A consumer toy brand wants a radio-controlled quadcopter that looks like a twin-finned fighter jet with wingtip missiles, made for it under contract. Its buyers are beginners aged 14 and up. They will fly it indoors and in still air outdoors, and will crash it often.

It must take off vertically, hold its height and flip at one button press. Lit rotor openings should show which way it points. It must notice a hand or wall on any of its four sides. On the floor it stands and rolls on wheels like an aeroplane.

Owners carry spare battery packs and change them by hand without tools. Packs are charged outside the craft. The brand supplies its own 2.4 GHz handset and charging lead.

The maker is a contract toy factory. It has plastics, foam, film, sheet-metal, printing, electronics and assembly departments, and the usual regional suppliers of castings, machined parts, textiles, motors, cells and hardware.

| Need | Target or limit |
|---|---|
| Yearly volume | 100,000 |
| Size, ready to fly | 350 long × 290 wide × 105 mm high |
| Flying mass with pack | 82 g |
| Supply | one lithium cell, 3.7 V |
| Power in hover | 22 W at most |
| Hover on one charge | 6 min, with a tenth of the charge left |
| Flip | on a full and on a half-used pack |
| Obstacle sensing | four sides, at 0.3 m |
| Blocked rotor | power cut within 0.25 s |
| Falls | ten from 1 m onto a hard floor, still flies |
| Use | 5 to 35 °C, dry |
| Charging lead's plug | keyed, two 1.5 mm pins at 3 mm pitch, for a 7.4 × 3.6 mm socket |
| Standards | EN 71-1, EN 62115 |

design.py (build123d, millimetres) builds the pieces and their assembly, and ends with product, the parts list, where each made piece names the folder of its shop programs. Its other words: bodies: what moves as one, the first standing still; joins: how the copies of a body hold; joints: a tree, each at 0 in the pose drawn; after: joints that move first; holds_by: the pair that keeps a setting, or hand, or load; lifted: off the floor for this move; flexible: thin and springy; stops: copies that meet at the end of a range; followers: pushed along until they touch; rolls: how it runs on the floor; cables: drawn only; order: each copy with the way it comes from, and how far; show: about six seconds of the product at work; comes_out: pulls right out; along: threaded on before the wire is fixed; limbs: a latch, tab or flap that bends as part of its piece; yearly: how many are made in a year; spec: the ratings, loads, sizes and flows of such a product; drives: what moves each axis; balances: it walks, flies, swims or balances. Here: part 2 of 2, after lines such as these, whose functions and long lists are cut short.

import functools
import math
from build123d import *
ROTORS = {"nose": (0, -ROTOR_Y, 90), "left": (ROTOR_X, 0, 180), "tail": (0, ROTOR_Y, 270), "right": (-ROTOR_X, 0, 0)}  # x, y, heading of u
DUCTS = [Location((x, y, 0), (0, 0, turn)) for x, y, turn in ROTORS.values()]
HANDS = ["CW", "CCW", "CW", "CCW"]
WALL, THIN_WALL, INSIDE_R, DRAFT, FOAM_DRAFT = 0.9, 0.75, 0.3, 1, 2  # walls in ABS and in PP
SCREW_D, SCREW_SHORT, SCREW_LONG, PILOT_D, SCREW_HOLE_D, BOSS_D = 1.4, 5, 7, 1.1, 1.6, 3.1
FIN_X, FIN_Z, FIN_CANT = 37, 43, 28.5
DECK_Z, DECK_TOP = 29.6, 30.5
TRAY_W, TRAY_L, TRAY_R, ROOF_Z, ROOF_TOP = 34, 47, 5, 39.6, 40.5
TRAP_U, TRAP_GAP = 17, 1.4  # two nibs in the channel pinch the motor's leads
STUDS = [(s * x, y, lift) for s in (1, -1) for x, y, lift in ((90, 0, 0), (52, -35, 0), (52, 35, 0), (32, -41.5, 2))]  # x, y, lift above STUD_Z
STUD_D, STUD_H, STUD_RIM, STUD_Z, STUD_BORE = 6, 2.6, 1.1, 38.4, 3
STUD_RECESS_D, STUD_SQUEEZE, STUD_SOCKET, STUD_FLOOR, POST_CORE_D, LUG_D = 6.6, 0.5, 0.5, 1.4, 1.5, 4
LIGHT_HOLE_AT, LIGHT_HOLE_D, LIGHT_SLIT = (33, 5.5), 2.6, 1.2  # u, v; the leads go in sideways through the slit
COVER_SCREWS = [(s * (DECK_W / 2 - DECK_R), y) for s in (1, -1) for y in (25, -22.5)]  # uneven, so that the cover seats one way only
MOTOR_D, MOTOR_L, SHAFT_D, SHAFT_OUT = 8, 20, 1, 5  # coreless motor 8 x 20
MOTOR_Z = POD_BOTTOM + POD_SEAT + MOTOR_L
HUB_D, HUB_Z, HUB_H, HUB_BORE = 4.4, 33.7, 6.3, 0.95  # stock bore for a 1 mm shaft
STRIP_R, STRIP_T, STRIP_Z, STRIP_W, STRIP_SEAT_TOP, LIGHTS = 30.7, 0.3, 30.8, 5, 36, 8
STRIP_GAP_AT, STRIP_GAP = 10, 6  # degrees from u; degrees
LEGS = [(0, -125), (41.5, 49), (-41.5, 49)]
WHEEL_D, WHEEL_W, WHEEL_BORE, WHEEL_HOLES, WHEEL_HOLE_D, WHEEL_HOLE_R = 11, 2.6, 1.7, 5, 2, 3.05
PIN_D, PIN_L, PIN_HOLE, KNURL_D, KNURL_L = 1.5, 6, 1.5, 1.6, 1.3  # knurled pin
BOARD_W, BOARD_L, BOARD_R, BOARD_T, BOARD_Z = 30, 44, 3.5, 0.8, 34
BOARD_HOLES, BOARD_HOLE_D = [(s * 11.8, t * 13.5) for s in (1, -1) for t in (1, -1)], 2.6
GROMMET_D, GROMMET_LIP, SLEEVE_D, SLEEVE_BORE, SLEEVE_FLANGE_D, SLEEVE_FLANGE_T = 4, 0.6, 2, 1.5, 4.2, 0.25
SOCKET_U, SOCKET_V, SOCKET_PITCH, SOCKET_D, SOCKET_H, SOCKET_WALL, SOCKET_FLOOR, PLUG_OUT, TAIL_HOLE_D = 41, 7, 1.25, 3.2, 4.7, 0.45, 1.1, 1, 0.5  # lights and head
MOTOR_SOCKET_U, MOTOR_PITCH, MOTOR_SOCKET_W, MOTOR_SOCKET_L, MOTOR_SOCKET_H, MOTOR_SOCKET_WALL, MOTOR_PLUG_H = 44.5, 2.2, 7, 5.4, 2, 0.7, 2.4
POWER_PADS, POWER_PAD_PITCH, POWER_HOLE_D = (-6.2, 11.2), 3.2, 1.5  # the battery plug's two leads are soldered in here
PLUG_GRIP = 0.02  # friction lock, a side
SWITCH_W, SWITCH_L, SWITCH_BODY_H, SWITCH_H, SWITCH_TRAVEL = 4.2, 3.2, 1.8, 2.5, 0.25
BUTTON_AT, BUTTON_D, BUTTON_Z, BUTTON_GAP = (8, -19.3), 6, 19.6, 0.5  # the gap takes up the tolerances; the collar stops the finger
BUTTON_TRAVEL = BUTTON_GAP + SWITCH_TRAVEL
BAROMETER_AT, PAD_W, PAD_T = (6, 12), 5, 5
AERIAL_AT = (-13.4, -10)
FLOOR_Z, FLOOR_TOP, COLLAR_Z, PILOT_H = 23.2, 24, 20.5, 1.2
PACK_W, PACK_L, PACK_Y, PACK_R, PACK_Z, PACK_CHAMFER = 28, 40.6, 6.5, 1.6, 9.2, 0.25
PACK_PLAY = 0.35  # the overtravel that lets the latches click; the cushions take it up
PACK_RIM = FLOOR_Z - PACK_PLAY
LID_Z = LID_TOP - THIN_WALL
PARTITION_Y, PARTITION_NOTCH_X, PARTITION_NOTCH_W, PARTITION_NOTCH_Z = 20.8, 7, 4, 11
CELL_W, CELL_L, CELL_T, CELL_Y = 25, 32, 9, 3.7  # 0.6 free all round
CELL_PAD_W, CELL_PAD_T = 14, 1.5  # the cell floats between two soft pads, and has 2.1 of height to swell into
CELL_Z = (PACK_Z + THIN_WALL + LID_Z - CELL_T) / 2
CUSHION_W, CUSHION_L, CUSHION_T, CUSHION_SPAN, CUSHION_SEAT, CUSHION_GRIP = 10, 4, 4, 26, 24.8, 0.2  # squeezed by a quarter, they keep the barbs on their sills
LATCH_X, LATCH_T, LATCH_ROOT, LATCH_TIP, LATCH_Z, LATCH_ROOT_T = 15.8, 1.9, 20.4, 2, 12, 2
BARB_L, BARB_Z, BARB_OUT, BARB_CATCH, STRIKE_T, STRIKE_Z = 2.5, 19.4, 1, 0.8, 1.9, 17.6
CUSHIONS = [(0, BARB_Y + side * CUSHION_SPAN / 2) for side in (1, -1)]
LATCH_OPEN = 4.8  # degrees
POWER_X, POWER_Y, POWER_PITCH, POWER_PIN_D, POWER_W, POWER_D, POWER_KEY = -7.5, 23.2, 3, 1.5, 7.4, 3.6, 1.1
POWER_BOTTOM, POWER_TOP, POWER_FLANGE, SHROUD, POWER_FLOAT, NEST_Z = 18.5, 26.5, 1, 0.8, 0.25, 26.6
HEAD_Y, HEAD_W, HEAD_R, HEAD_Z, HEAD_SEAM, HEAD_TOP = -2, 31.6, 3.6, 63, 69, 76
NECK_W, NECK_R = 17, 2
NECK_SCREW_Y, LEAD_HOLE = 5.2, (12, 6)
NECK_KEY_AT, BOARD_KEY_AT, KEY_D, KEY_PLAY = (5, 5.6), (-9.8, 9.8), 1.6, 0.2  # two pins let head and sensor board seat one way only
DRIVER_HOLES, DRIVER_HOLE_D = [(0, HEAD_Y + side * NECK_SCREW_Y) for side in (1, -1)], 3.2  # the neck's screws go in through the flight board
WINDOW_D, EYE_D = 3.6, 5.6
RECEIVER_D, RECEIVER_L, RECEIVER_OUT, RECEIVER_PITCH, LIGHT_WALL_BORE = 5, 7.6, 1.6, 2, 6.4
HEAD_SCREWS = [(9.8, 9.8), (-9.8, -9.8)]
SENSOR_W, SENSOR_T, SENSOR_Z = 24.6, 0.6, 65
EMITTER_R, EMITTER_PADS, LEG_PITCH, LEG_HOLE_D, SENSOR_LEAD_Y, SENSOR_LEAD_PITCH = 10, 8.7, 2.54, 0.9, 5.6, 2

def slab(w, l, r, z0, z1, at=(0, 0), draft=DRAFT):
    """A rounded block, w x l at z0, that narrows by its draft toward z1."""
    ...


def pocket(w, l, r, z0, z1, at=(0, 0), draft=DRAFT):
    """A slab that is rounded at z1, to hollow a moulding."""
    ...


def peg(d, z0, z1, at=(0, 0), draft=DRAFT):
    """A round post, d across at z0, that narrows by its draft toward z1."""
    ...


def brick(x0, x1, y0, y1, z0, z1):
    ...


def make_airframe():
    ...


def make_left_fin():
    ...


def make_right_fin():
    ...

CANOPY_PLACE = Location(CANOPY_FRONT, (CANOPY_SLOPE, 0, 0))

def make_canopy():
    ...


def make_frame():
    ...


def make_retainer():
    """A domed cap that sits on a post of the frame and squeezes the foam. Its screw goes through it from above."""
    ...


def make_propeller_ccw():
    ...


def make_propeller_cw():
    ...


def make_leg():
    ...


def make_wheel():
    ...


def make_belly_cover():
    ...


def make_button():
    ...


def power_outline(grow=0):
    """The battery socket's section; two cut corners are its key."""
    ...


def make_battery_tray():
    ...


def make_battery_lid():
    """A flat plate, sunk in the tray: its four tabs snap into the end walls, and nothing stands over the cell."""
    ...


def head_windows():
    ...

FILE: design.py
def make_head_base():
    floor, foot = HEAD_Z + THIN_WALL, ROOF_TOP + THIN_WALL
    with BuildPart() as base:
        add(slab(HEAD_W, HEAD_W, HEAD_R, HEAD_SEAM, HEAD_Z))
        fillet(base.edges().group_by(Axis.Z)[0], 0.6)
        add(slab(NECK_W, NECK_W, NECK_R, HEAD_Z, ROOF_TOP))
        add(pocket(HEAD_W - 2 * THIN_WALL, HEAD_W - 2 * THIN_WALL, HEAD_R - THIN_WALL, HEAD_SEAM, floor), mode=Mode.SUBTRACT)
        add(pocket(NECK_W - 2 * THIN_WALL, NECK_W - 2 * THIN_WALL, NECK_R - THIN_WALL, floor, foot), mode=Mode.SUBTRACT)
        add(head_windows(), mode=Mode.SUBTRACT)
        # Seats and key of the board, bosses and keyhole of the neck
        for x, y in HEAD_SCREWS:
            add([peg(BOSS_D + 0.4, floor, SENSOR_Z, (x, y)), peg(KEY_D + 0.8, floor, SENSOR_Z, (-x, y))])
            add(peg(SCREW_HOLE_D, HEAD_Z, SENSOR_Z, (x, y), 0), mode=Mode.SUBTRACT)
        add(peg(KEY_D, SENSOR_Z, SENSOR_Z + 2, BOARD_KEY_AT, 3))
        for side in (1, -1):
            add(slab(BOSS_D, 4.2, 1, foot, foot + 3.8, (0, side * (NECK_SCREW_Y + 0.55))))
            add(peg(PILOT_D, ROOF_TOP, foot + 3.8, (0, side * NECK_SCREW_Y), 0), mode=Mode.SUBTRACT)
        with BuildSketch(Plane.XY.offset(ROOF_TOP)):
            RectangleRounded(*LEAD_HOLE, 1)
            with Locations(NECK_KEY_AT):
                Circle((KEY_D + KEY_PLAY) / 2)
        extrude(amount=THIN_WALL, mode=Mode.SUBTRACT)
    return base.part


def make_head_lid():
    ceiling, inner, board = HEAD_TOP - THIN_WALL, HEAD_W / 2 - THIN_WALL, SENSOR_Z + SENSOR_T
    with BuildPart() as lid:
        add(slab(HEAD_W, HEAD_W, HEAD_R, HEAD_SEAM, HEAD_TOP))
        fillet(lid.edges().group_by(Axis.Z)[-1], 1.1)
        add(pocket(2 * inner, 2 * inner, HEAD_R - THIN_WALL, HEAD_SEAM, ceiling), mode=Mode.SUBTRACT)
        add(head_windows(), mode=Mode.SUBTRACT)
        # The light wall stands on the board and shuts the receiver off from the lamps
        add(peg(LIGHT_WALL_BORE + 2 * THIN_WALL + 0.1, ceiling, board, draft=0.5))
        add(peg(LIGHT_WALL_BORE, board, ceiling, draft=0.5), mode=Mode.SUBTRACT)
        with Locations((0, 0, HEAD_TOP)):
            CounterSinkHole(EYE_D / 2, EYE_D / 2 + 0.5, depth=2, counter_sink_angle=110)
        # Bosses that clamp the board, and ribs that reach into the base
        for at in HEAD_SCREWS:
            add(peg(BOSS_D, ceiling, board, at, 0.55))
            add(peg(PILOT_D + 0.05, board, ceiling, at, 0.55), mode=Mode.SUBTRACT)
        for turn in range(0, 360, 90):
            add(slab(1.8, THIN_WALL + 0.3, 0.2, ceiling, HEAD_SEAM, (inner - 0.65, 6), 0.5).rotate(Axis.Z, turn))
            add(slab(1.3, THIN_WALL + 0.1, 0.2, HEAD_SEAM, HEAD_SEAM - 1.2, (inner - 0.8, 6), 3).rotate(Axis.Z, turn))
    return lid.part


# ---- Circuit boards
def poles(count, pitch):
    return [(k - (count - 1) / 2) * pitch for k in range(count)]


def socket_place(duct, u=SOCKET_U, v=SOCKET_V):
    """A socket under the flight board, by default that of the duct's lights. Its poles lie along its own x, and its y runs along u."""
    return duct * Location((u, v, BOARD_Z)) * Rotation(0, 0, 90) * Rotation(180, 0, 0)


def make_flight_board():
    tails = [(socket_place(duct) * Location((x, 0, 0))).position for duct in DUCTS for x in poles(2, SOCKET_PITCH)]
    with BuildPart() as board:
        with BuildSketch():
            RectangleRounded(BOARD_W, BOARD_L, BOARD_R)
            with Locations(*BOARD_HOLES):
                Circle(BOARD_HOLE_D / 2, mode=Mode.SUBTRACT)
            with Locations(*DRIVER_HOLES):
                Circle(DRIVER_HOLE_D / 2, mode=Mode.SUBTRACT)
            with Locations(*[(tail.X, tail.Y) for tail in tails], *[(x, HEAD_Y) for x in poles(3, SOCKET_PITCH)]):
                Circle(TAIL_HOLE_D / 2, mode=Mode.SUBTRACT)
            with Locations(*[(POWER_PADS[0] + x, POWER_PADS[1]) for x in poles(2, POWER_PAD_PITCH)]):
                Circle(POWER_HOLE_D / 2, mode=Mode.SUBTRACT)
        extrude(amount=BOARD_T)
    return board.part


def make_sensor_board():
    with BuildPart() as board:
        with BuildSketch():
            RectangleRounded(SENSOR_W, SENSOR_W, 2)
            with Locations(*HEAD_SCREWS):
                Circle(SCREW_HOLE_D / 2, mode=Mode.SUBTRACT)
            with Locations(BOARD_KEY_AT):
                Circle((KEY_D + KEY_PLAY) / 2, mode=Mode.SUBTRACT)
            with PolarLocations(EMITTER_PADS, 4):
                with GridLocations(0, LEG_PITCH, 1, 2):
                    Circle(LEG_HOLE_D / 2, mode=Mode.SUBTRACT)
            with Locations(*[(x, 0) for x in poles(3, RECEIVER_PITCH)]):
                Circle(LEG_HOLE_D / 2, mode=Mode.SUBTRACT)
        extrude(amount=SENSOR_T)
    return board.part


def make_barometer_pad():
    with BuildPart() as pad:
        with BuildSketch():
            RectangleRounded(PAD_W, PAD_W, 1)
        extrude(amount=PAD_T)
    return pad.part


def make_cell_pad():
    with BuildPart() as pad:
        with BuildSketch():
            RectangleRounded(CELL_PAD_W, CELL_PAD_W, 1)
        extrude(amount=CELL_PAD_T)
    return pad.part


def make_pack_cushion():
    with BuildPart() as pad:
        with BuildSketch():
            RectangleRounded(CUSHION_W, CUSHION_L, 1)
        extrude(amount=CUSHION_T)
    return pad.part


# ---- Bought parts
def make_motor_can():
    with BuildPart() as can:
        Cylinder(MOTOR_D / 2, MOTOR_L, align=(Align.CENTER, Align.CENTER, Align.MAX))
        fillet(can.edges().group_by(Axis.Z)[-1], 0.4)
        with Locations((0, 0, 0.2)):
            Cylinder(1.5, 0.6)  # nose of the front bush
        with Locations((0, 0, -MOTOR_L)):
            Cylinder(MOTOR_D / 2 - 0.5, 0.8, mode=Mode.SUBTRACT)  # the brush cap lies inside the rim
        with Locations((0, 0, 0.5)):
            Hole(SHAFT_D / 2 + 0.03, MOTOR_L - 1.5)
    return can.part


def make_motor_shaft():
    with BuildPart() as shaft:
        with Locations((0, 0, SHAFT_OUT)):
            Cylinder(SHAFT_D / 2, SHAFT_OUT + MOTOR_L - 3, align=(Align.CENTER, Align.CENTER, Align.MAX))
        chamfer(shaft.edges().group_by(Axis.Z)[-1], 0.1)
    return shaft.part


def make_light_strip():
    """A flexible strip as it lies in its duct, with its LEDs and their resistors."""
    inside = STRIP_R - STRIP_T
    with BuildPart() as strip:
        with BuildSketch(Plane.XZ.rotated((0, 0, STRIP_GAP_AT + STRIP_GAP / 2))):
            Polygon((inside + 0.09, 0), (STRIP_R + 0.08, 0), (STRIP_R - 0.01, STRIP_W), (inside, STRIP_W), align=None)
        revolve(axis=Axis.Z, revolution_arc=360 - STRIP_GAP)
        with Locations((0, 0, STRIP_W / 2)):
            with PolarLocations(inside - 0.3, LIGHTS, STRIP_GAP_AT + 180 / LIGHTS):
                Box(1, 2.8, 2.2)
            with PolarLocations(inside - 0.1, LIGHTS, STRIP_GAP_AT + 180 / LIGHTS + 10):
                Box(0.6, 1.6, 0.8)
    return strip.part


def make_socket(count=2):
    """Upright 1.25 mm wire-to-board socket, with a slot for its plug's key."""
    width = (count - 1) * SOCKET_PITCH + 3
    with BuildPart() as socket:
        add(brick(-width / 2, width / 2, -SOCKET_D / 2, SOCKET_D / 2, 0, SOCKET_H))
        add(brick(SOCKET_WALL - width / 2, width / 2 - SOCKET_WALL, SOCKET_WALL - SOCKET_D / 2, SOCKET_D / 2 - SOCKET_WALL, SOCKET_FLOOR, SOCKET_H), mode=Mode.SUBTRACT)
        add(brick(-0.5, 0.5, 0, SOCKET_D, SOCKET_H - 2, SOCKET_H), mode=Mode.SUBTRACT)
        for x in poles(count, SOCKET_PITCH):
            add(peg(0.35, 0, -BOARD_T - 0.6, (x, 0), 0))
    return socket.part


def make_plug(count=2):
    half = ((count - 1) * SOCKET_PITCH + 3) / 2
    with BuildPart() as plug:
        add(brick(SOCKET_WALL - PLUG_GRIP - half, half - SOCKET_WALL + PLUG_GRIP, SOCKET_WALL - SOCKET_D / 2, SOCKET_D / 2 - SOCKET_WALL, SOCKET_FLOOR, SOCKET_H + PLUG_OUT))
        chamfer(plug.edges().group_by(Axis.Z)[0], 0.3)
        add(brick(-0.45, 0.45, 0, SOCKET_D / 2, SOCKET_H - 1.8, SOCKET_H + PLUG_OUT))
        add(brick(-half, half, -SOCKET_D / 2, SOCKET_D / 2, SOCKET_H + 0.4, SOCKET_H + PLUG_OUT))
    return plug.part


def make_motor_socket():
    """Low 2.2 mm wire-to-board socket. Its plug is pressed in from above, and the notch for the leads is its key."""
    half, deep, wall = MOTOR_SOCKET_W / 2, MOTOR_SOCKET_L / 2, MOTOR_SOCKET_WALL
    with BuildPart() as socket:
        add(brick(-half, half, -deep, deep, 0, MOTOR_SOCKET_H))
        add([brick(wall - half, half - wall, wall - deep, deep - wall, wall, MOTOR_SOCKET_H), brick(-2, 2, -deep, 0, wall, MOTOR_SOCKET_H)], mode=Mode.SUBTRACT)
    return socket.part


def make_motor_plug():
    half, deep = MOTOR_SOCKET_W / 2 - MOTOR_SOCKET_WALL + PLUG_GRIP, MOTOR_SOCKET_L / 2 - MOTOR_SOCKET_WALL
    with BuildPart() as plug:
        add(brick(-half, half, -deep, deep, MOTOR_SOCKET_WALL, MOTOR_PLUG_H))
        chamfer(plug.edges().group_by(Axis.Z)[0], 0.3)
        add(brick(-1.95, 1.95, -MOTOR_SOCKET_L / 2, 0, MOTOR_SOCKET_WALL, MOTOR_PLUG_H))
    return plug.part


def make_power_plug():
    """Its funnelled shroud centres it on the socket before the pins meet; the leads leave its front."""
    half, deep, top = POWER_W / 2 + SHROUD, POWER_D / 2 + SHROUD, POWER_TOP + PACK_PLAY + 0.05
    with BuildPart() as plug:
        add(brick(-half, half, -deep, deep, FLOOR_Z, DECK_Z - 0.05))
        add(brick(-half - POWER_FLANGE, half + POWER_FLANGE, -deep, deep, FLOOR_TOP, FLOOR_TOP + POWER_FLANGE))
        for z, grow in ((FLOOR_Z, 0.6), (FLOOR_Z + 0.7, 0.1), (top, 0.1)):
            with BuildSketch(Plane.XY.offset(z)):
                add(power_outline(grow))
        loft(ruled=True, mode=Mode.SUBTRACT)
        for x in poles(2, POWER_PITCH):
            pin = peg(POWER_PIN_D, top, FLOOR_Z + 1, (x, 0), 0)
            add(pin.chamfer(0.4, None, pin.edges().group_by(Axis.Z)[0]))
    return plug.part


def make_power_socket():
    with BuildPart() as socket:
        extrude(power_outline().moved(Location((0, 0, POWER_BOTTOM))), amount=POWER_TOP - POWER_BOTTOM, dir=(0, 0, 1))
        chamfer(socket.edges().group_by(Axis.Z)[-1], 0.5)
        add(brick(-POWER_W / 2 - POWER_FLANGE, POWER_W / 2 + POWER_FLANGE, -POWER_D / 2, POWER_D / 2, LID_Z - POWER_FLANGE, LID_Z))
        with Locations(*[(x, 0, POWER_TOP) for x in poles(2, POWER_PITCH)]):
            CounterSinkHole(POWER_PIN_D / 2 + 0.03, POWER_PIN_D / 2 + 0.35, depth=4, counter_sink_angle=70)
    return socket.part


def make_switch_body():
    with BuildPart() as body:
        Box(SWITCH_W, SWITCH_L, SWITCH_BODY_H, align=(Align.CENTER, Align.CENTER, Align.MIN))
        add(peg(2.3, SWITCH_BODY_H - 0.8 - SWITCH_TRAVEL, SWITCH_BODY_H, draft=0), mode=Mode.SUBTRACT)
    return body.part


def make_switch_plunger():
    with BuildPart() as plunger:
        add(peg(2.2, SWITCH_BODY_H - 0.8, SWITCH_H, draft=0))
        chamfer(plunger.edges().group_by(Axis.Z)[-1], 0.15)
    return plunger.part


def make_grommet():
    with BuildPart() as grommet:
        add(peg(GROMMET_D, -GROMMET_LIP, BOARD_T + GROMMET_LIP, draft=0))
        add(peg(GROMMET_D + 1, 0, BOARD_T, draft=0) - peg(BOARD_HOLE_D, 0, BOARD_T, draft=0), mode=Mode.SUBTRACT)
        Hole(SLEEVE_D / 2)
    return grommet.part


def make_sleeve():
    """The board screw clamps this; its flange backs the whole grommet, in which the board floats."""
    with BuildPart() as sleeve:
        add(peg(SLEEVE_D, -GROMMET_LIP, BOARD_T + GROMMET_LIP, draft=0))
        add(peg(SLEEVE_FLANGE_D, -GROMMET_LIP, -GROMMET_LIP - SLEEVE_FLANGE_T, draft=0))
        Hole(SLEEVE_BORE / 2)
    return sleeve.part


def make_cell():
    with BuildPart() as cell:
        Box(CELL_W, CELL_L, CELL_T, align=(Align.CENTER, Align.CENTER, Align.MIN))
        fillet(cell.edges(), 1.2)
    return cell.part


def make_emitter():
    """A 3 mm lamp that looks along x, its legs bent down into the board."""
    height, back = HEAD_SEAM - SENSOR_Z, EMITTER_PADS - EMITTER_R
    with BuildPart() as lamp:
        with BuildSketch():
            with BuildLine():
                Polyline((5.2, 0), (0, 0), (0, 1.9), (1, 1.9), (1, 1.5), (3.7, 1.5))
                RadiusArc((3.7, 1.5), (5.2, 0), 1.5)
            make_face()
        revolve(axis=Axis.X)
        for y in poles(2, LEG_PITCH):
            add([brick(back - 0.25, 0.2, y - 0.25, y + 0.25, -0.25, 0.25), brick(back - 0.25, back + 0.25, y - 0.25, y + 0.25, -height - 0.5, 0.25)])
    return lamp.part


def make_emitter_sleeve():
    """Black, shrunk on the lamp and shut behind it. It reaches through the window, so that no light falls inside the head."""
    mouth = HEAD_W / 2 - EMITTER_R - 0.1
    with BuildPart() as sleeve:
        with BuildSketch():
            Polygon((-0.4, 0), (-0.4, 2.15), (1.2, 2.15), (1.7, 1.75), (mouth, 1.75), (mouth, 1.5), (1, 1.5), (1, 1.9), (0, 1.9), (0, 0), align=None)
        revolve(axis=Axis.X)
        add([brick(-1, 0, y - 0.25, y + 0.25, -0.25, 0.25) for y in poles(2, LEG_PITCH)], mode=Mode.SUBTRACT)
    return sleeve.part


def make_receiver():
    """Round infrared receiver on long legs. Its diffusing dome stands out of the lid and gathers the echoes."""
    top, radius = HEAD_TOP + RECEIVER_OUT - SENSOR_Z, RECEIVER_D / 2
    base = top - RECEIVER_L
    with BuildPart() as receiver:
        with BuildSketch(Plane.XZ):
            with BuildLine():
                Polyline((0, top), (0, base), (radius + 0.4, base), (radius + 0.4, base + 1), (radius, base + 1), (radius, top - radius))
                RadiusArc((0, top), (radius, top - radius), radius)
            make_face()
        revolve(axis=Axis.Z)
        add([brick(x - 0.25, x + 0.25, -0.25, 0.25, -0.5, base) for x in poles(3, RECEIVER_PITCH)])
    return receiver.part


def make_screw(length):
    with BuildPart() as screw:
        with BuildSketch(Plane.XZ):
            Polygon((0, 1.16), (0.95, 1.16), (1.35, 0.67), (1.35, 0), (SCREW_D / 2, 0), (SCREW_D / 2, 1.12 - length), (0.15, -length), (0, -length), align=None)
        revolve(axis=Axis.Z)
        add([brick(-0.7, 0.7, -0.15, 0.15, 0.5, 1.2), brick(-0.15, 0.15, -0.7, 0.7, 0.5, 1.2)], mode=Mode.SUBTRACT)
    return screw.part


def make_pin():
    with BuildPart() as pin:
        Cylinder(PIN_D / 2, PIN_L, align=(Align.CENTER, Align.CENTER, Align.MIN))
        chamfer(pin.edges().group_by(Axis.Z)[0], 0.15)
        with BuildSketch(Plane.XY.offset(PIN_L)):
            with PolarLocations(0, 3):
                RegularPolygon(KNURL_D / 2, 4)
        extrude(amount=-KNURL_L)
    return pin.part


if __name__ == "__main__":
    upward, head, across = Rotation(180, 0, 0), Location((0, HEAD_Y, 0)), Rotation(0, 90, 0)
    can, shaft, strip, retainer, leg, wheel, pin = make_motor_can(), make_motor_shaft(), make_light_strip(), make_retainer(), make_leg(), make_wheel(), make_pin()
    cw, ccw, socket, plug, grommet, emitter = make_propeller_cw(), make_propeller_ccw(), make_socket(), make_plug(), make_grommet(), make_emitter()
    screw, long_screw = make_screw(SCREW_SHORT), make_screw(SCREW_LONG)
    sensor_port, switch = Location((0, HEAD_Y, BOARD_Z + BOARD_T)), Location((*BUTTON_AT, BOARD_Z)) * upward
    lamps = [head * Rotation(0, 0, turn) * Location((EMITTER_R, 0, HEAD_SEAM)) for turn in range(0, 360, 90)]
    assembly = Compound(children=[
        Location() * make_airframe(),  # Airframe-1
        Location((FIN_X, 0, FIN_Z)) * make_left_fin(),  # Left fin-1
        Location((-FIN_X, 0, FIN_Z)) * make_right_fin(),  # Right fin-1
        CANOPY_PLACE * make_canopy(),  # Canopy-1
        Location() * make_frame(),  # Frame-1
        *[Location((x, y, STUD_Z + lift)) * retainer for x, y, lift in STUDS],  # Retainer
        *[Location((x, y, STUD_Z + STUD_FLOOR)) * screw for x, y, lift in STUDS if not lift],  # Wing retainer screw
        *[Location((x, y, STUD_Z + STUD_FLOOR + lift)) * screw for x, y, lift in STUDS if lift],  # Nose retainer screw
        *[duct * Location((0, 0, MOTOR_Z)) * can for duct in DUCTS[0::2]],  # Motor CW
        *[duct * Location((0, 0, MOTOR_Z)) * shaft for duct in DUCTS[0::2]],  # Motor shaft CW
        *[duct * Location((0, 0, HUB_Z), (0, 0, 60)) * cw for duct in DUCTS[0::2]],  # Propeller CW
        *[duct * Location((0, 0, MOTOR_Z)) * can for duct in DUCTS[1::2]],  # Motor CCW
        *[duct * Location((0, 0, MOTOR_Z)) * shaft for duct in DUCTS[1::2]],  # Motor shaft CCW
        *[duct * Location((0, 0, HUB_Z), (0, 0, 60)) * ccw for duct in DUCTS[1::2]],  # Propeller CCW
        DUCTS[0] * Location((0, 0, STRIP_Z)) * strip,  # Red light strip-1
        *[duct * Location((0, 0, STRIP_Z)) * strip for duct in DUCTS[1:]],  # Blue light strip
        *[Location((x, y, 0)) * leg for x, y in LEGS],  # Leg
        *[Location((x, y, WHEEL_D / 2)) * across * wheel for x, y in LEGS],  # Wheel
        *[Location((x - PIN_L / 2, y, WHEEL_D / 2)) * across * pin for x, y in LEGS],  # Axle pin
        Location((0, 0, BOARD_Z)) * make_flight_board(),  # Flight board-1
        *[Location((x, y, BOARD_Z)) * grommet for x, y in BOARD_HOLES],  # Grommet
        *[Location((x, y, BOARD_Z)) * make_sleeve() for x, y in BOARD_HOLES],  # Sleeve
        *[Location((x, y, BOARD_Z - GROMMET_LIP - SLEEVE_FLANGE_T)) * upward * long_screw for x, y in BOARD_HOLES],  # Board screw
        Location((*BAROMETER_AT, ROOF_Z - PAD_T)) * make_barometer_pad(),  # Barometer pad-1
        *[socket_place(duct, MOTOR_SOCKET_U, 0) * make_motor_socket() for duct in DUCTS],  # Motor socket
        *[socket_place(duct, MOTOR_SOCKET_U, 0) * make_motor_plug() for duct in DUCTS],  # Motor plug
        *[socket_place(duct) * socket for duct in DUCTS],  # Light socket
        *[socket_place(duct) * plug for duct in DUCTS],  # Light plug
        sensor_port * make_socket(3),  # Sensor socket-1
        sensor_port * make_plug(3),  # Sensor plug-1
        Location((POWER_X, POWER_Y, 0)) * make_power_plug(),  # Battery plug-1
        switch * make_switch_body(),  # Power switch-1
        switch * make_switch_plunger(),  # Switch plunger-1
        Location((*BUTTON_AT, 0)) * make_button(),  # Button-1
        Location() * make_belly_cover(),  # Belly cover-1
        *[Location((x, y, FLOOR_Z)) * upward * screw for x, y in COVER_SCREWS],  # Cover screw
        *[Location((x, y, CUSHION_SEAT - CUSHION_T)) * make_pack_cushion() for x, y in CUSHIONS],  # Pack cushion
        Location() * make_battery_tray(),  # Battery tray-1
        Location() * make_battery_lid(),  # Battery lid-1
        Location((0, CELL_Y, CELL_Z)) * make_cell(),  # Cell-1
        *[Location((0, CELL_Y, z)) * make_cell_pad() for z in (CELL_Z - CELL_PAD_T, CELL_Z + CELL_T)],  # Cell pad
        Location((POWER_X, POWER_Y, 0)) * make_power_socket(),  # Battery socket-1
        head * make_head_base(),  # Head base-1
        head * make_head_lid(),  # Head lid-1
        head * Location((0, 0, SENSOR_Z)) * make_sensor_board(),  # Sensor board-1
        *[place * emitter for place in lamps],  # Infrared emitter
        *[place * make_emitter_sleeve() for place in lamps],  # Emitter sleeve
        head * Location((0, 0, SENSOR_Z)) * make_receiver(),  # Infrared receiver-1
        *[head * Location((x, y, HEAD_Z)) * upward * long_screw for x, y in HEAD_SCREWS],  # Lid screw
        *[head * Location((0, side * NECK_SCREW_Y, ROOF_Z)) * upward * screw for side in (1, -1)],  # Neck screw
    ])


def copies(name, count):
    return [f"{name}-{k}" for k in range(1, count + 1)]


def lead(d, colour, body, place, way):
    """One wire through points (x, y, z, dx, dy, dz) that are given at place."""
    turn = Location((0, 0, 0), tuple(place.orientation))
    return {"d": d, "finish": f"{colour} plastic", "through": [
        [body, [round(c, 2) for c in (place * Location(p[:3])).position], [round(c, 3) for c in (turn * Location(Vector(p[3:]).normalized())).position]] for p in way]}


PLUG_Z = BOARD_Z - SOCKET_H - PLUG_OUT
CAP_Z = MOTOR_Z - MOTOR_L + 0.4


def motor_way(side):
    """Out of the brush cap, up beside the pod, along the arm's channel and into the plug."""
    v, pole = side * 0.6, side * MOTOR_PITCH / 2
    return [(0.6, 2 * v, CAP_Z, 0, 0, -1), (3.3, 1.5 * v, CAP_Z - 2.8, 1, 0, 0), (6, v, CAP_Z, 0, 0, 1), (6, v, 17.6, 0, 0, 1), (9.4, v, 23.2, 1, 0, 0.6), (TRAP_U, side * 0.35, 26.5, 1, 0, 0.29),
            (25, v, 28.1, 1, 0, 0.09), (33, v, 28, 1, 0, 0.1), (37.7, pole, 29.9, 1, 0, 1), (MOTOR_SOCKET_U - MOTOR_SOCKET_L / 2, pole, BOARD_Z - 1.5, 1, 0, 0)]


def light_way(v):
    """From the strip's ends through the notch in the foam, down through the deck and into the plug."""
    u0, v0 = LIGHT_HOLE_AT
    return [(STRIP_R - 0.5, v0 + 2.4 * v, 33.4, 1, 0, 0), (u0, v0 + v, DECK_TOP, 0, 0, -1), (u0 + 0.2, v0 + v, 28.4, 0.2, 0, -1), ((u0 + SOCKET_U) / 2, 6.3 + v, 24.8, 1, 0.2, 0), (SOCKET_U, SOCKET_V + v, PLUG_Z, 0, 0, 1)]


def sensor_way(k):
    """Down the neck. The lead hangs 35 mm out of the open foot to be plugged in, and folds into the neck as the head is lowered."""
    x = k * SOCKET_PITCH
    return [(k * SENSOR_LEAD_PITCH, SENSOR_LEAD_Y, SENSOR_Z, 0, 0, -1), (x, SENSOR_LEAD_Y, 50.5, 0, 0, -1), (x, 3.2, 48, 0, -1, 0), (x, 0.8, 50.5, 0, 0, 1), (x, 0.8, 61, 0, 0, 1),
            (x, -1.6, 63.5, 0, -1, 0), (x, -4, 61, 0, 0, -1), (x, -4, 53, 0, 0, -1), (x, 0, 44, 0, 0, -1), (x, 0, BOARD_Z + BOARD_T + SOCKET_H + PLUG_OUT, 0, 0, -1)]


def cell_way(side):
    """Through the partition's notch, along the bay and up into the socket; plus (-1) runs under minus."""
    x, z, start = POWER_X + side * POWER_PITCH / 2, 13 + side, PARTITION_NOTCH_X
    return [(start, CELL_Y + CELL_L / 2, z, -0.3, 1, 0), (start - 4.5, POWER_Y + 0.3, z, -1, 0, 0), (x + POWER_BOTTOM - z, POWER_Y + 0.3, z, -1, 0, 0), (x, POWER_Y, POWER_BOTTOM, 0, 0, 1)]


def power_way(side):
    """From the battery plug to the flight board: soft silicone leads, which leave the board free on its grommets."""
    x, pad = POWER_X + side * POWER_PITCH / 2, POWER_PADS[0] + side * POWER_PAD_PITCH / 2
    return [(x, POWER_Y - POWER_D / 2 - SHROUD, 28.2, 0, -1, 0), (x, POWER_PADS[1] + 5.8, 28.2, 0, -1, 0), (pad, POWER_PADS[1], BOARD_Z, 0, 0, 1)]


MOTORS = {name: (hand, k // 2 + 1) for k, (name, hand) in enumerate(zip(ROTORS, HANDS))}
LEAD_COLOURS = {"CW": ("red", "blue"), "CCW": ("white", "black")}
WHEELS = ("nose wheel", "left wheel", "right wheel")
UP, DOWN = [0, 0, 1], [0, 0, -1]
FOAM = {"material": "foam", "finish": "#2c2c2e foam"}  # black EVA foam, 0.15 g/cm3
BLACK_ABS = {"material": "ABS", "finish": "#1e1e20 plastic"}
BLACK_PP = {"material": "PP", "finish": "#1e1e20 plastic"}
SCREW, LONG_SCREW = ({"bought": f"TAPPING {SCREW_D}x{length}", "finish": "blackened steel"} for length in (SCREW_SHORT, SCREW_LONG))
SOCKET = {"bought": "wire-to-board socket 1.25 mm, 2 poles, upright, keyed, 1 A", "material": "PA6", "finish": "white plastic", "grams": 0.06}
PLUG = {"bought": "crimp plug 1.25 mm, 2 poles, keyed, 1 A", "material": "PA6", "finish": "white plastic", "grams": 0.04}
SWITCH = "tactile switch 4.2 x 3.2 x 2.5, surface mount, 1.6 N"
MOTOR = "coreless motor 8 x 20, shaft 1, 3.7 V, 45000 rpm, rated 1.8 A"
EMITTER = "infrared LED 3 mm, 940 nm, 1.2 V 20 mA, in a black light-tight sleeve, legs bent"


def put(names, way, travel):
    return {"put": names, "from": way, "travel": travel}


product = {
    "name": "Foam fighter-jet quadcopter",
    "yearly": 100000,
    "pieces": {
        "Airframe": {"folder": "airframe", **FOAM},
        "Left fin": {"folder": "left_fin", **FOAM},
        "Right fin": {"folder": "right_fin", **FOAM},
        "Canopy": {"folder": "canopy", "material": "PET", "finish": "#eceef2 plastic"},
        "Frame": {"folder": "frame", **BLACK_ABS},
        "Retainer": {"folder": "retainer", **BLACK_ABS},
        "Propeller CW": {"folder": "propeller_cw", "material": "PP", "finish": "#3a3a3c plastic"},
        "Propeller CCW": {"folder": "propeller_ccw", "material": "PP", "finish": "#3a3a3c plastic"},
        "Leg": {"folder": "leg", **BLACK_ABS},
        "Wheel": {"folder": "wheel", **BLACK_PP},
        "Belly cover": {"folder": "belly_cover", **BLACK_PP},
        "Button": {"folder": "button", **BLACK_ABS},
        "Battery tray": {"folder": "battery_tray", **BLACK_PP},
        "Battery lid": {"folder": "battery_lid", **BLACK_PP},
        "Head base": {"folder": "head_base", **BLACK_PP},
        "Head lid": {"folder": "head_lid", "material": "PP", "finish": "#2c2c2e plastic"},
        "Flight board": {"folder": "flight_board", "material": "FR4", "finish": "green plastic"},
        "Sensor board": {"folder": "sensor_board", "material": "FR4", "finish": "green plastic"},
        "Barometer pad": {"folder": "barometer_pad", "material": "foam", "finish": "grey foam"},
        "Cell pad": {"folder": "cell_pad", "material": "foam", "finish": "grey foam"},
        "Pack cushion": {"folder": "pack_cushion", "material": "foam", "finish": "grey foam"},
        **{f"Motor {hand}": {"bought": f"{MOTOR}, {hand}", "material": "steel, nickel plated", "finish": "nickel", "grams": 4.66} for hand in LEAD_COLOURS},
        **{f"Motor shaft {hand}": {"bought": f"{MOTOR}, {hand}", "material": "stainless steel", "finish": "steel", "grams": 0.18} for hand in LEAD_COLOURS},
        "Red light strip": {"bought": "self-adhesive flexible LED strip 5 x 190, 8 red LEDs with resistors, 3.7 V 0.3 W", "material": "polyimide", "finish": "#e01018 plastic", "grams": 0.5, "flexible": True},
        "Blue light strip": {"bought": "self-adhesive flexible LED strip 5 x 190, 8 blue LEDs with resistors, 3.7 V 0.3 W", "material": "polyimide", "finish": "#1478f0 plastic", "grams": 0.5, "flexible": True},
        "Cell": {"bought": "lithium polymer pouch cell 902530, 3.7 V, 550 mAh, 35C (19 A), with a protection board that reads its own thermistor", "material": "aluminium foil pouch", "finish": "aluminium", "grams": 12.8},
        "Battery plug": {"bought": "battery plug 3 mm, 2 poles, keyed shroud, flanged, for leads, 15 A, 30 A in bursts", "material": "PA6", "finish": "black plastic", "grams": 0.4},
        "Battery socket": {"bought": "battery socket 3 mm, 2 poles, keyed, flanged, 15 A, 30 A in bursts", "material": "PA6", "finish": "black plastic", "grams": 0.45},
        "Motor socket": {"bought": "wire-to-board socket 2.2 mm, 2 poles, low, surface mount, keyed, 5 A", "material": "PA6", "finish": "black plastic", "grams": 0.08},
        "Motor plug": {"bought": "crimp plug 2.2 mm, 2 poles, low, keyed, 5 A", "material": "PA6", "finish": "black plastic", "grams": 0.06},
        "Light socket": SOCKET, "Light plug": PLUG,
        "Sensor socket": {**SOCKET, "bought": "wire-to-board socket 1.25 mm, 3 poles, upright, keyed, 1 A", "grams": 0.08},
        "Sensor plug": {**PLUG, "bought": "crimp plug 1.25 mm, 3 poles, keyed, 1 A", "grams": 0.05},
        "Power switch": {"bought": SWITCH, "material": "PA6", "finish": "black plastic", "grams": 0.05},
        "Switch plunger": {"bought": SWITCH, "material": "acetal (POM)", "finish": "grey plastic", "grams": 0.01},
        "Infrared emitter": {"bought": EMITTER, "material": "epoxy", "finish": "#30303c plastic", "grams": 0.1},
        "Emitter sleeve": {"bought": EMITTER, "material": "polyolefin", "finish": "black plastic", "grams": 0.02},
        "Infrared receiver": {"bought": "infrared receiver 38 kHz, 3.3 V, 5 mm round with a diffusing dome", "material": "epoxy", "finish": "#18181c plastic", "grams": 0.3},
        "Grommet": {"bought": "silicone damping grommet for a 2.6 mm hole, 0.8 mm board", "material": "silicone", "finish": "red rubber", "grams": 0.02},
        "Sleeve": {"bought": "flanged brass sleeve 2 x 1.5 x 2, flange 4.2", "material": "brass", "finish": "brass", "grams": 0.05},
        "Axle pin": {"bought": f"knurled pin {PIN_D} x {PIN_L}", "material": "steel", "finish": "steel", "grams": 0.08},
        "Wing retainer screw": SCREW, "Nose retainer screw": SCREW, "Cover screw": SCREW, "Neck screw": SCREW, "Board screw": LONG_SCREW, "Lid screw": LONG_SCREW,
    },
    "bodies": {
        "airframe": ["Airframe-1"],
        **{f"{name} rotor": [f"Motor shaft {hand}-{k}", f"Propeller {hand}-{k}"] for name, (hand, k) in MOTORS.items()},
        **{name: [copy] for name, copy in zip(WHEELS, copies("Wheel", 3))},
        "button": ["Button-1"],
        "plunger": ["Switch plunger-1"],
        "battery": ["Battery tray-1", "Battery lid-1", "Cell-1", *copies("Cell pad", 2), "Battery socket-1"],
    },

    "joins": [
        *[[copy, "Airframe-1", "glue"] for copy in ["Left fin-1", "Right fin-1", "Canopy-1", *copies("Leg", 3), "Red light strip-1", *copies("Blue light strip", 3)]],  # foam glue; the strips are self-adhesive
        ["Frame-1", "Airframe-1", "glue"],  # contact cement on the deck and all four rings carries the chassis in a landing
        *[[f"Motor {hand}-{k}", "Frame-1", "snap"] for hand, k in MOTORS.values()],  # the sleeve's fingers grip the can against its torque, and the claws keep it down
        *[[f"Propeller {hand}-{k}", f"Motor shaft {hand}-{k}", "press"] for hand, k in MOTORS.values()],
        *[[pin, leg, "press"] for pin, leg in zip(copies("Axle pin", 3), copies("Leg", 3))],
        *[[copy, "Flight board-1", "solder"] for copy in [*copies("Motor socket", 4), *copies("Light socket", 4), "Sensor socket-1", "Power switch-1"]],
        *[[f"{kind} plug-{k}", f"{kind} socket-{k}", "press"] for kind, count in (("Motor", 4), ("Light", 4), ("Sensor", 1)) for k in range(1, count + 1)],  # friction locks
        *[[copy, "Sensor board-1", "solder"] for copy in [*copies("Infrared emitter", 4), "Infrared receiver-1"]],
        ["Barometer pad-1", "Frame-1", "glue"], *[[copy, "Cell-1", "glue"] for copy in copies("Cell pad", 2)],  # self-adhesive
        *[[copy, "Belly cover-1", "press"] for copy in copies("Pack cushion", 2)],
        ["Battery lid-1", "Battery tray-1", "snap"],
    ],
    "joints": [
        *[{"name": f"{name} rotor", "type": "hinge", "on": "airframe", "moves": f"{name} rotor", "at": [x, y, MOTOR_Z], "axis": UP} for name, (x, y, _) in ROTORS.items()],
        *[{"name": name, "type": "hinge", "on": "airframe", "moves": name, "at": [x, y, WHEEL_D / 2], "axis": [1, 0, 0]} for name, (x, y) in zip(WHEELS, LEGS)],
        {"name": "button", "type": "slide", "on": "airframe", "moves": "button", "at": [*BUTTON_AT, FLOOR_Z], "axis": UP, "range": [0, BUTTON_TRAVEL]},
        {"name": "plunger", "type": "slide", "on": "airframe", "moves": "plunger", "at": [*BUTTON_AT, BOARD_Z - SWITCH_H], "axis": UP, "range": [0, SWITCH_TRAVEL],
         "holds_by": ["Switch plunger-1", "Power switch-1"]},
        {"name": "battery", "type": "slide", "on": "airframe", "moves": "battery", "at": [0, PACK_Y, PACK_RIM], "axis": DOWN, "range": [-PACK_PLAY, 12], "comes_out": True, "lifted": True,
         "after": {"left latch": LATCH_OPEN, "right latch": LATCH_OPEN}, "holds_by": ["left latch", "Belly cover-1"]},  # both latches hold it at 0; once out of its well it is in the hand
    ],
    "stops": [
        {"joint": "button", "at": 0, "between": ["Button-1", "Belly cover-1"]},
        {"joint": "button", "at": BUTTON_TRAVEL, "between": ["Button-1", "Switch plunger-1"]},  # by the plunger, which bottoms in its switch
        {"joint": "plunger", "at": SWITCH_TRAVEL, "between": ["Switch plunger-1", "Power switch-1"]},
        {"joint": "battery", "at": -PACK_PLAY, "between": ["Battery tray-1", "Belly cover-1"]},
    ],
    "followers": [{"joint": "plunger", "between": ["Switch plunger-1", "Button-1"], "toward": -1}],
    "limbs": [{"name": f"{name} latch", "of": "Battery tray-1", "at": [side * (LATCH_X + LATCH_T / 2), LATCH_ROOT - 0.2, BARB_Z], "axis": [0, 0, -side], "range": [0, LATCH_OPEN],
               "box": [[min(side * (LATCH_X - 0.4), side * 21), LATCH_TIP - 1, PACK_Z - 1], [max(side * (LATCH_X - 0.4), side * 21), LATCH_ROOT - 0.2, PACK_RIM + 1]]}
              for name, side in (("left", 1), ("right", -1))],
    # The motor gives 0.785 mN m/A and loses 0.08 A idling: 1.35 mN m at its rated 1.8 A, and 3 at the controller's 4 A limit.
    # A propeller lifts 38 g with 1.7 mN m at 30,000 rpm, which is full throttle, for climbs and flips; hover asks 1.1 mN m at 24,000.
    "drives": [{"joint": f"{name} rotor", "by": [f"Motor {hand}-{k}", f"Motor shaft {hand}-{k}"], "rated": 0.00135, "peak": 0.003, "speed": 30000 * 6} for name, (hand, k) in MOTORS.items()],
    "balances": True,  # it flies
    "rolls": {"along": [0, -1, 0], "wheels": [[name, copy] for name, copy in zip(WHEELS, copies("Wheel", 3))]},
    # Rails: VBAT, 3.7 V from the cell through its protection board, the battery plug and two 20 AWG leads; 5.2 A in hover, 9.4 A at full throttle, 16.4 A at the most.
    #        +3V3, 0.1 A from regulator U5, which the power button starts and the controller U1 then holds on.
    #        The pack is charged out of the craft, by a USB lead with the same keyed plug; lead and handset are accessories
    # Motors: nose, left, tail, right on MOSFETs Q1 to Q4 (5 A) with flyback diodes, sockets J1 to J4 (5 A), two leads along each arm; 1.5 A each in hover, 2.3 A at full throttle.
    #         U1 reads each motor's current on shunts R14 to R17, holds it to 4 A, and cuts all four when one stays there for 0.1 s (a jammed rotor).
    # Lights: four strips on MOSFET Q5, sockets J5 to J8, 80 mA each, two leads through the deck.
    # Sensors: inertial sensor U2 and barometer U3 on the flight board; the obstacle head on J9, three leads down the neck.
    # Stop: the handset's stop key reaches U1 through radio U4 and its wire aerial and cuts Q1 to Q4; their gates fall low when the button switches off.
    "cables": [
        *[lead(0.8, colour, "airframe", duct, motor_way(side)) for duct, hand in zip(DUCTS, HANDS) for side, colour in zip((-1, 1), LEAD_COLOURS[hand])],
        *[lead(0.6, colour, "airframe", duct, light_way(v)) for duct in DUCTS for v, colour in zip(poles(2, SOCKET_PITCH), ("red", "black"))],
        *[lead(0.6, colour, "airframe", Location((0, HEAD_Y, 0)), sensor_way(k)) for k, colour in zip((-1, 0, 1), ("red", "black", "yellow"))],
        *[lead(1.5, colour, body, Location(), way(side)) for body, way in (("battery", cell_way), ("airframe", power_way)) for side, colour in ((-1, "red"), (1, "black"))],
        lead(0.6, "grey", "airframe", Location((*AERIAL_AT, BOARD_Z + BOARD_T)), [(0, 0, 0, 0, 0, 1), (3, 0, 3, 1, 0, 0), (7, -4, 3, 0, -1, 0), (7, -6, 3, 0, -1, 0), (11, -10, 3, 1, 0, 0), (22, -10, 3, 1, 0, 0)]),
    ],
    "order": [
        {"put": ["Airframe-1"]},
        put(["Canopy-1"], UP, 20),
        put(["Red light strip-1", *copies("Blue light strip", 3)], DOWN, 20),
        {"group": "chassis", "steps": [
            {"put": ["Frame-1"]},
            *[put([f"Motor {hand}-{k}", f"Motor shaft {hand}-{k}"], UP, 30) for hand, k in MOTORS.values()],
            put(["Barometer pad-1"], DOWN, 20)]},
        put(["@chassis"], DOWN, 30),
        put(copies("Retainer", 8), UP, 20),
        put(copies("Wing retainer screw", 6) + copies("Nose retainer screw", 2), UP, 20),
        {"group": "controller", "steps": [
            {"put": ["Flight board-1"]},
            put(copies("Motor socket", 4) + copies("Light socket", 4), DOWN, 10),
            put(["Power switch-1", "Switch plunger-1"], DOWN, 10),
            put(["Sensor socket-1"], UP, 10),
            put(copies("Grommet", 4), DOWN, 10),
            put(copies("Sleeve", 4), DOWN, 10)]},
        put(["@controller"], DOWN, 30),
        put(copies("Board screw", 4), DOWN, 25),
        put(copies("Motor plug", 4) + copies("Light plug", 4), DOWN, 20),
        {"group": "sensor", "steps": [{"put": ["Sensor board-1"]}, *[put([f"Infrared emitter-{k}", f"Emitter sleeve-{k}"], UP, 10) for k in range(1, 5)], put(["Infrared receiver-1"], UP, 10)]},
        {"group": "head", "steps": [{"put": ["Head base-1"]}, put(["@sensor"], UP, 15), put(["Head lid-1"], UP, 15), put(copies("Lid screw", 2), DOWN, 12)]},
        put(["Sensor plug-1"], UP, 15),  # through the open neck hole, while the other hand holds the head above it
        put(["@head"], UP, 20),
        put(copies("Neck screw", 2), DOWN, 30),
        put(["Battery plug-1"], DOWN, 15),  # it hangs on the flight board by its leads, and is pushed up into its nest
        {"group": "belly", "steps": [{"put": ["Belly cover-1"]}, put(copies("Pack cushion", 2), DOWN, 15), put(["Button-1"], UP, 15)]},
        put(["@belly"], DOWN, 25),
        put(copies("Cover screw", 4), DOWN, 20),
        *[step for k, name in enumerate(("nose gear", "left gear", "right gear"), 1) for step in (
            {"group": name, "steps": [{"put": [f"Leg-{k}"]}, put([f"Wheel-{k}"], DOWN, 12), put([f"Axle pin-{k}"], [1, 0, 0], 10)]}, put([f"@{name}"], DOWN, 20))],
        put(["Left fin-1", "Right fin-1"], UP, 20),
        put(copies("Propeller CW", 2) + copies("Propeller CCW", 2), UP, 25),  # each pod is backed under its toes
        {"group": "cell", "steps": [{"put": ["Cell-1"]}, put(["Cell pad-1"], DOWN, 5), put(["Cell pad-2"], UP, 5)]},
        {"group": "pack", "steps": [{"put": ["Battery tray-1"]}, put(["@cell"], UP, 20), put(["Battery socket-1"], UP, 15), put(["Battery lid-1"], UP, 15)]},
        put(["@pack"], DOWN, 20),
    ],
    "show": [
        {"move": {"button": BUTTON_TRAVEL}, "seconds": 0.3},
        {"move": {"button": 0}, "light": True, "seconds": 0.3},
        {"move": {f"{name} rotor": 720 * (1 if hand == "CCW" else -1) for name, (hand, _) in MOTORS.items()}, "seconds": 1.5},
        {"move": {"roll": 150, **{f"{name} rotor": 5040 * (1 if hand == "CCW" else -1) for name, (hand, _) in MOTORS.items()}}, "seconds": 4, "steady": True},
    ],
    "spec": {"grams": 82, "volts": 3.7, "watts": 22, "run_hours": 0.1},
}
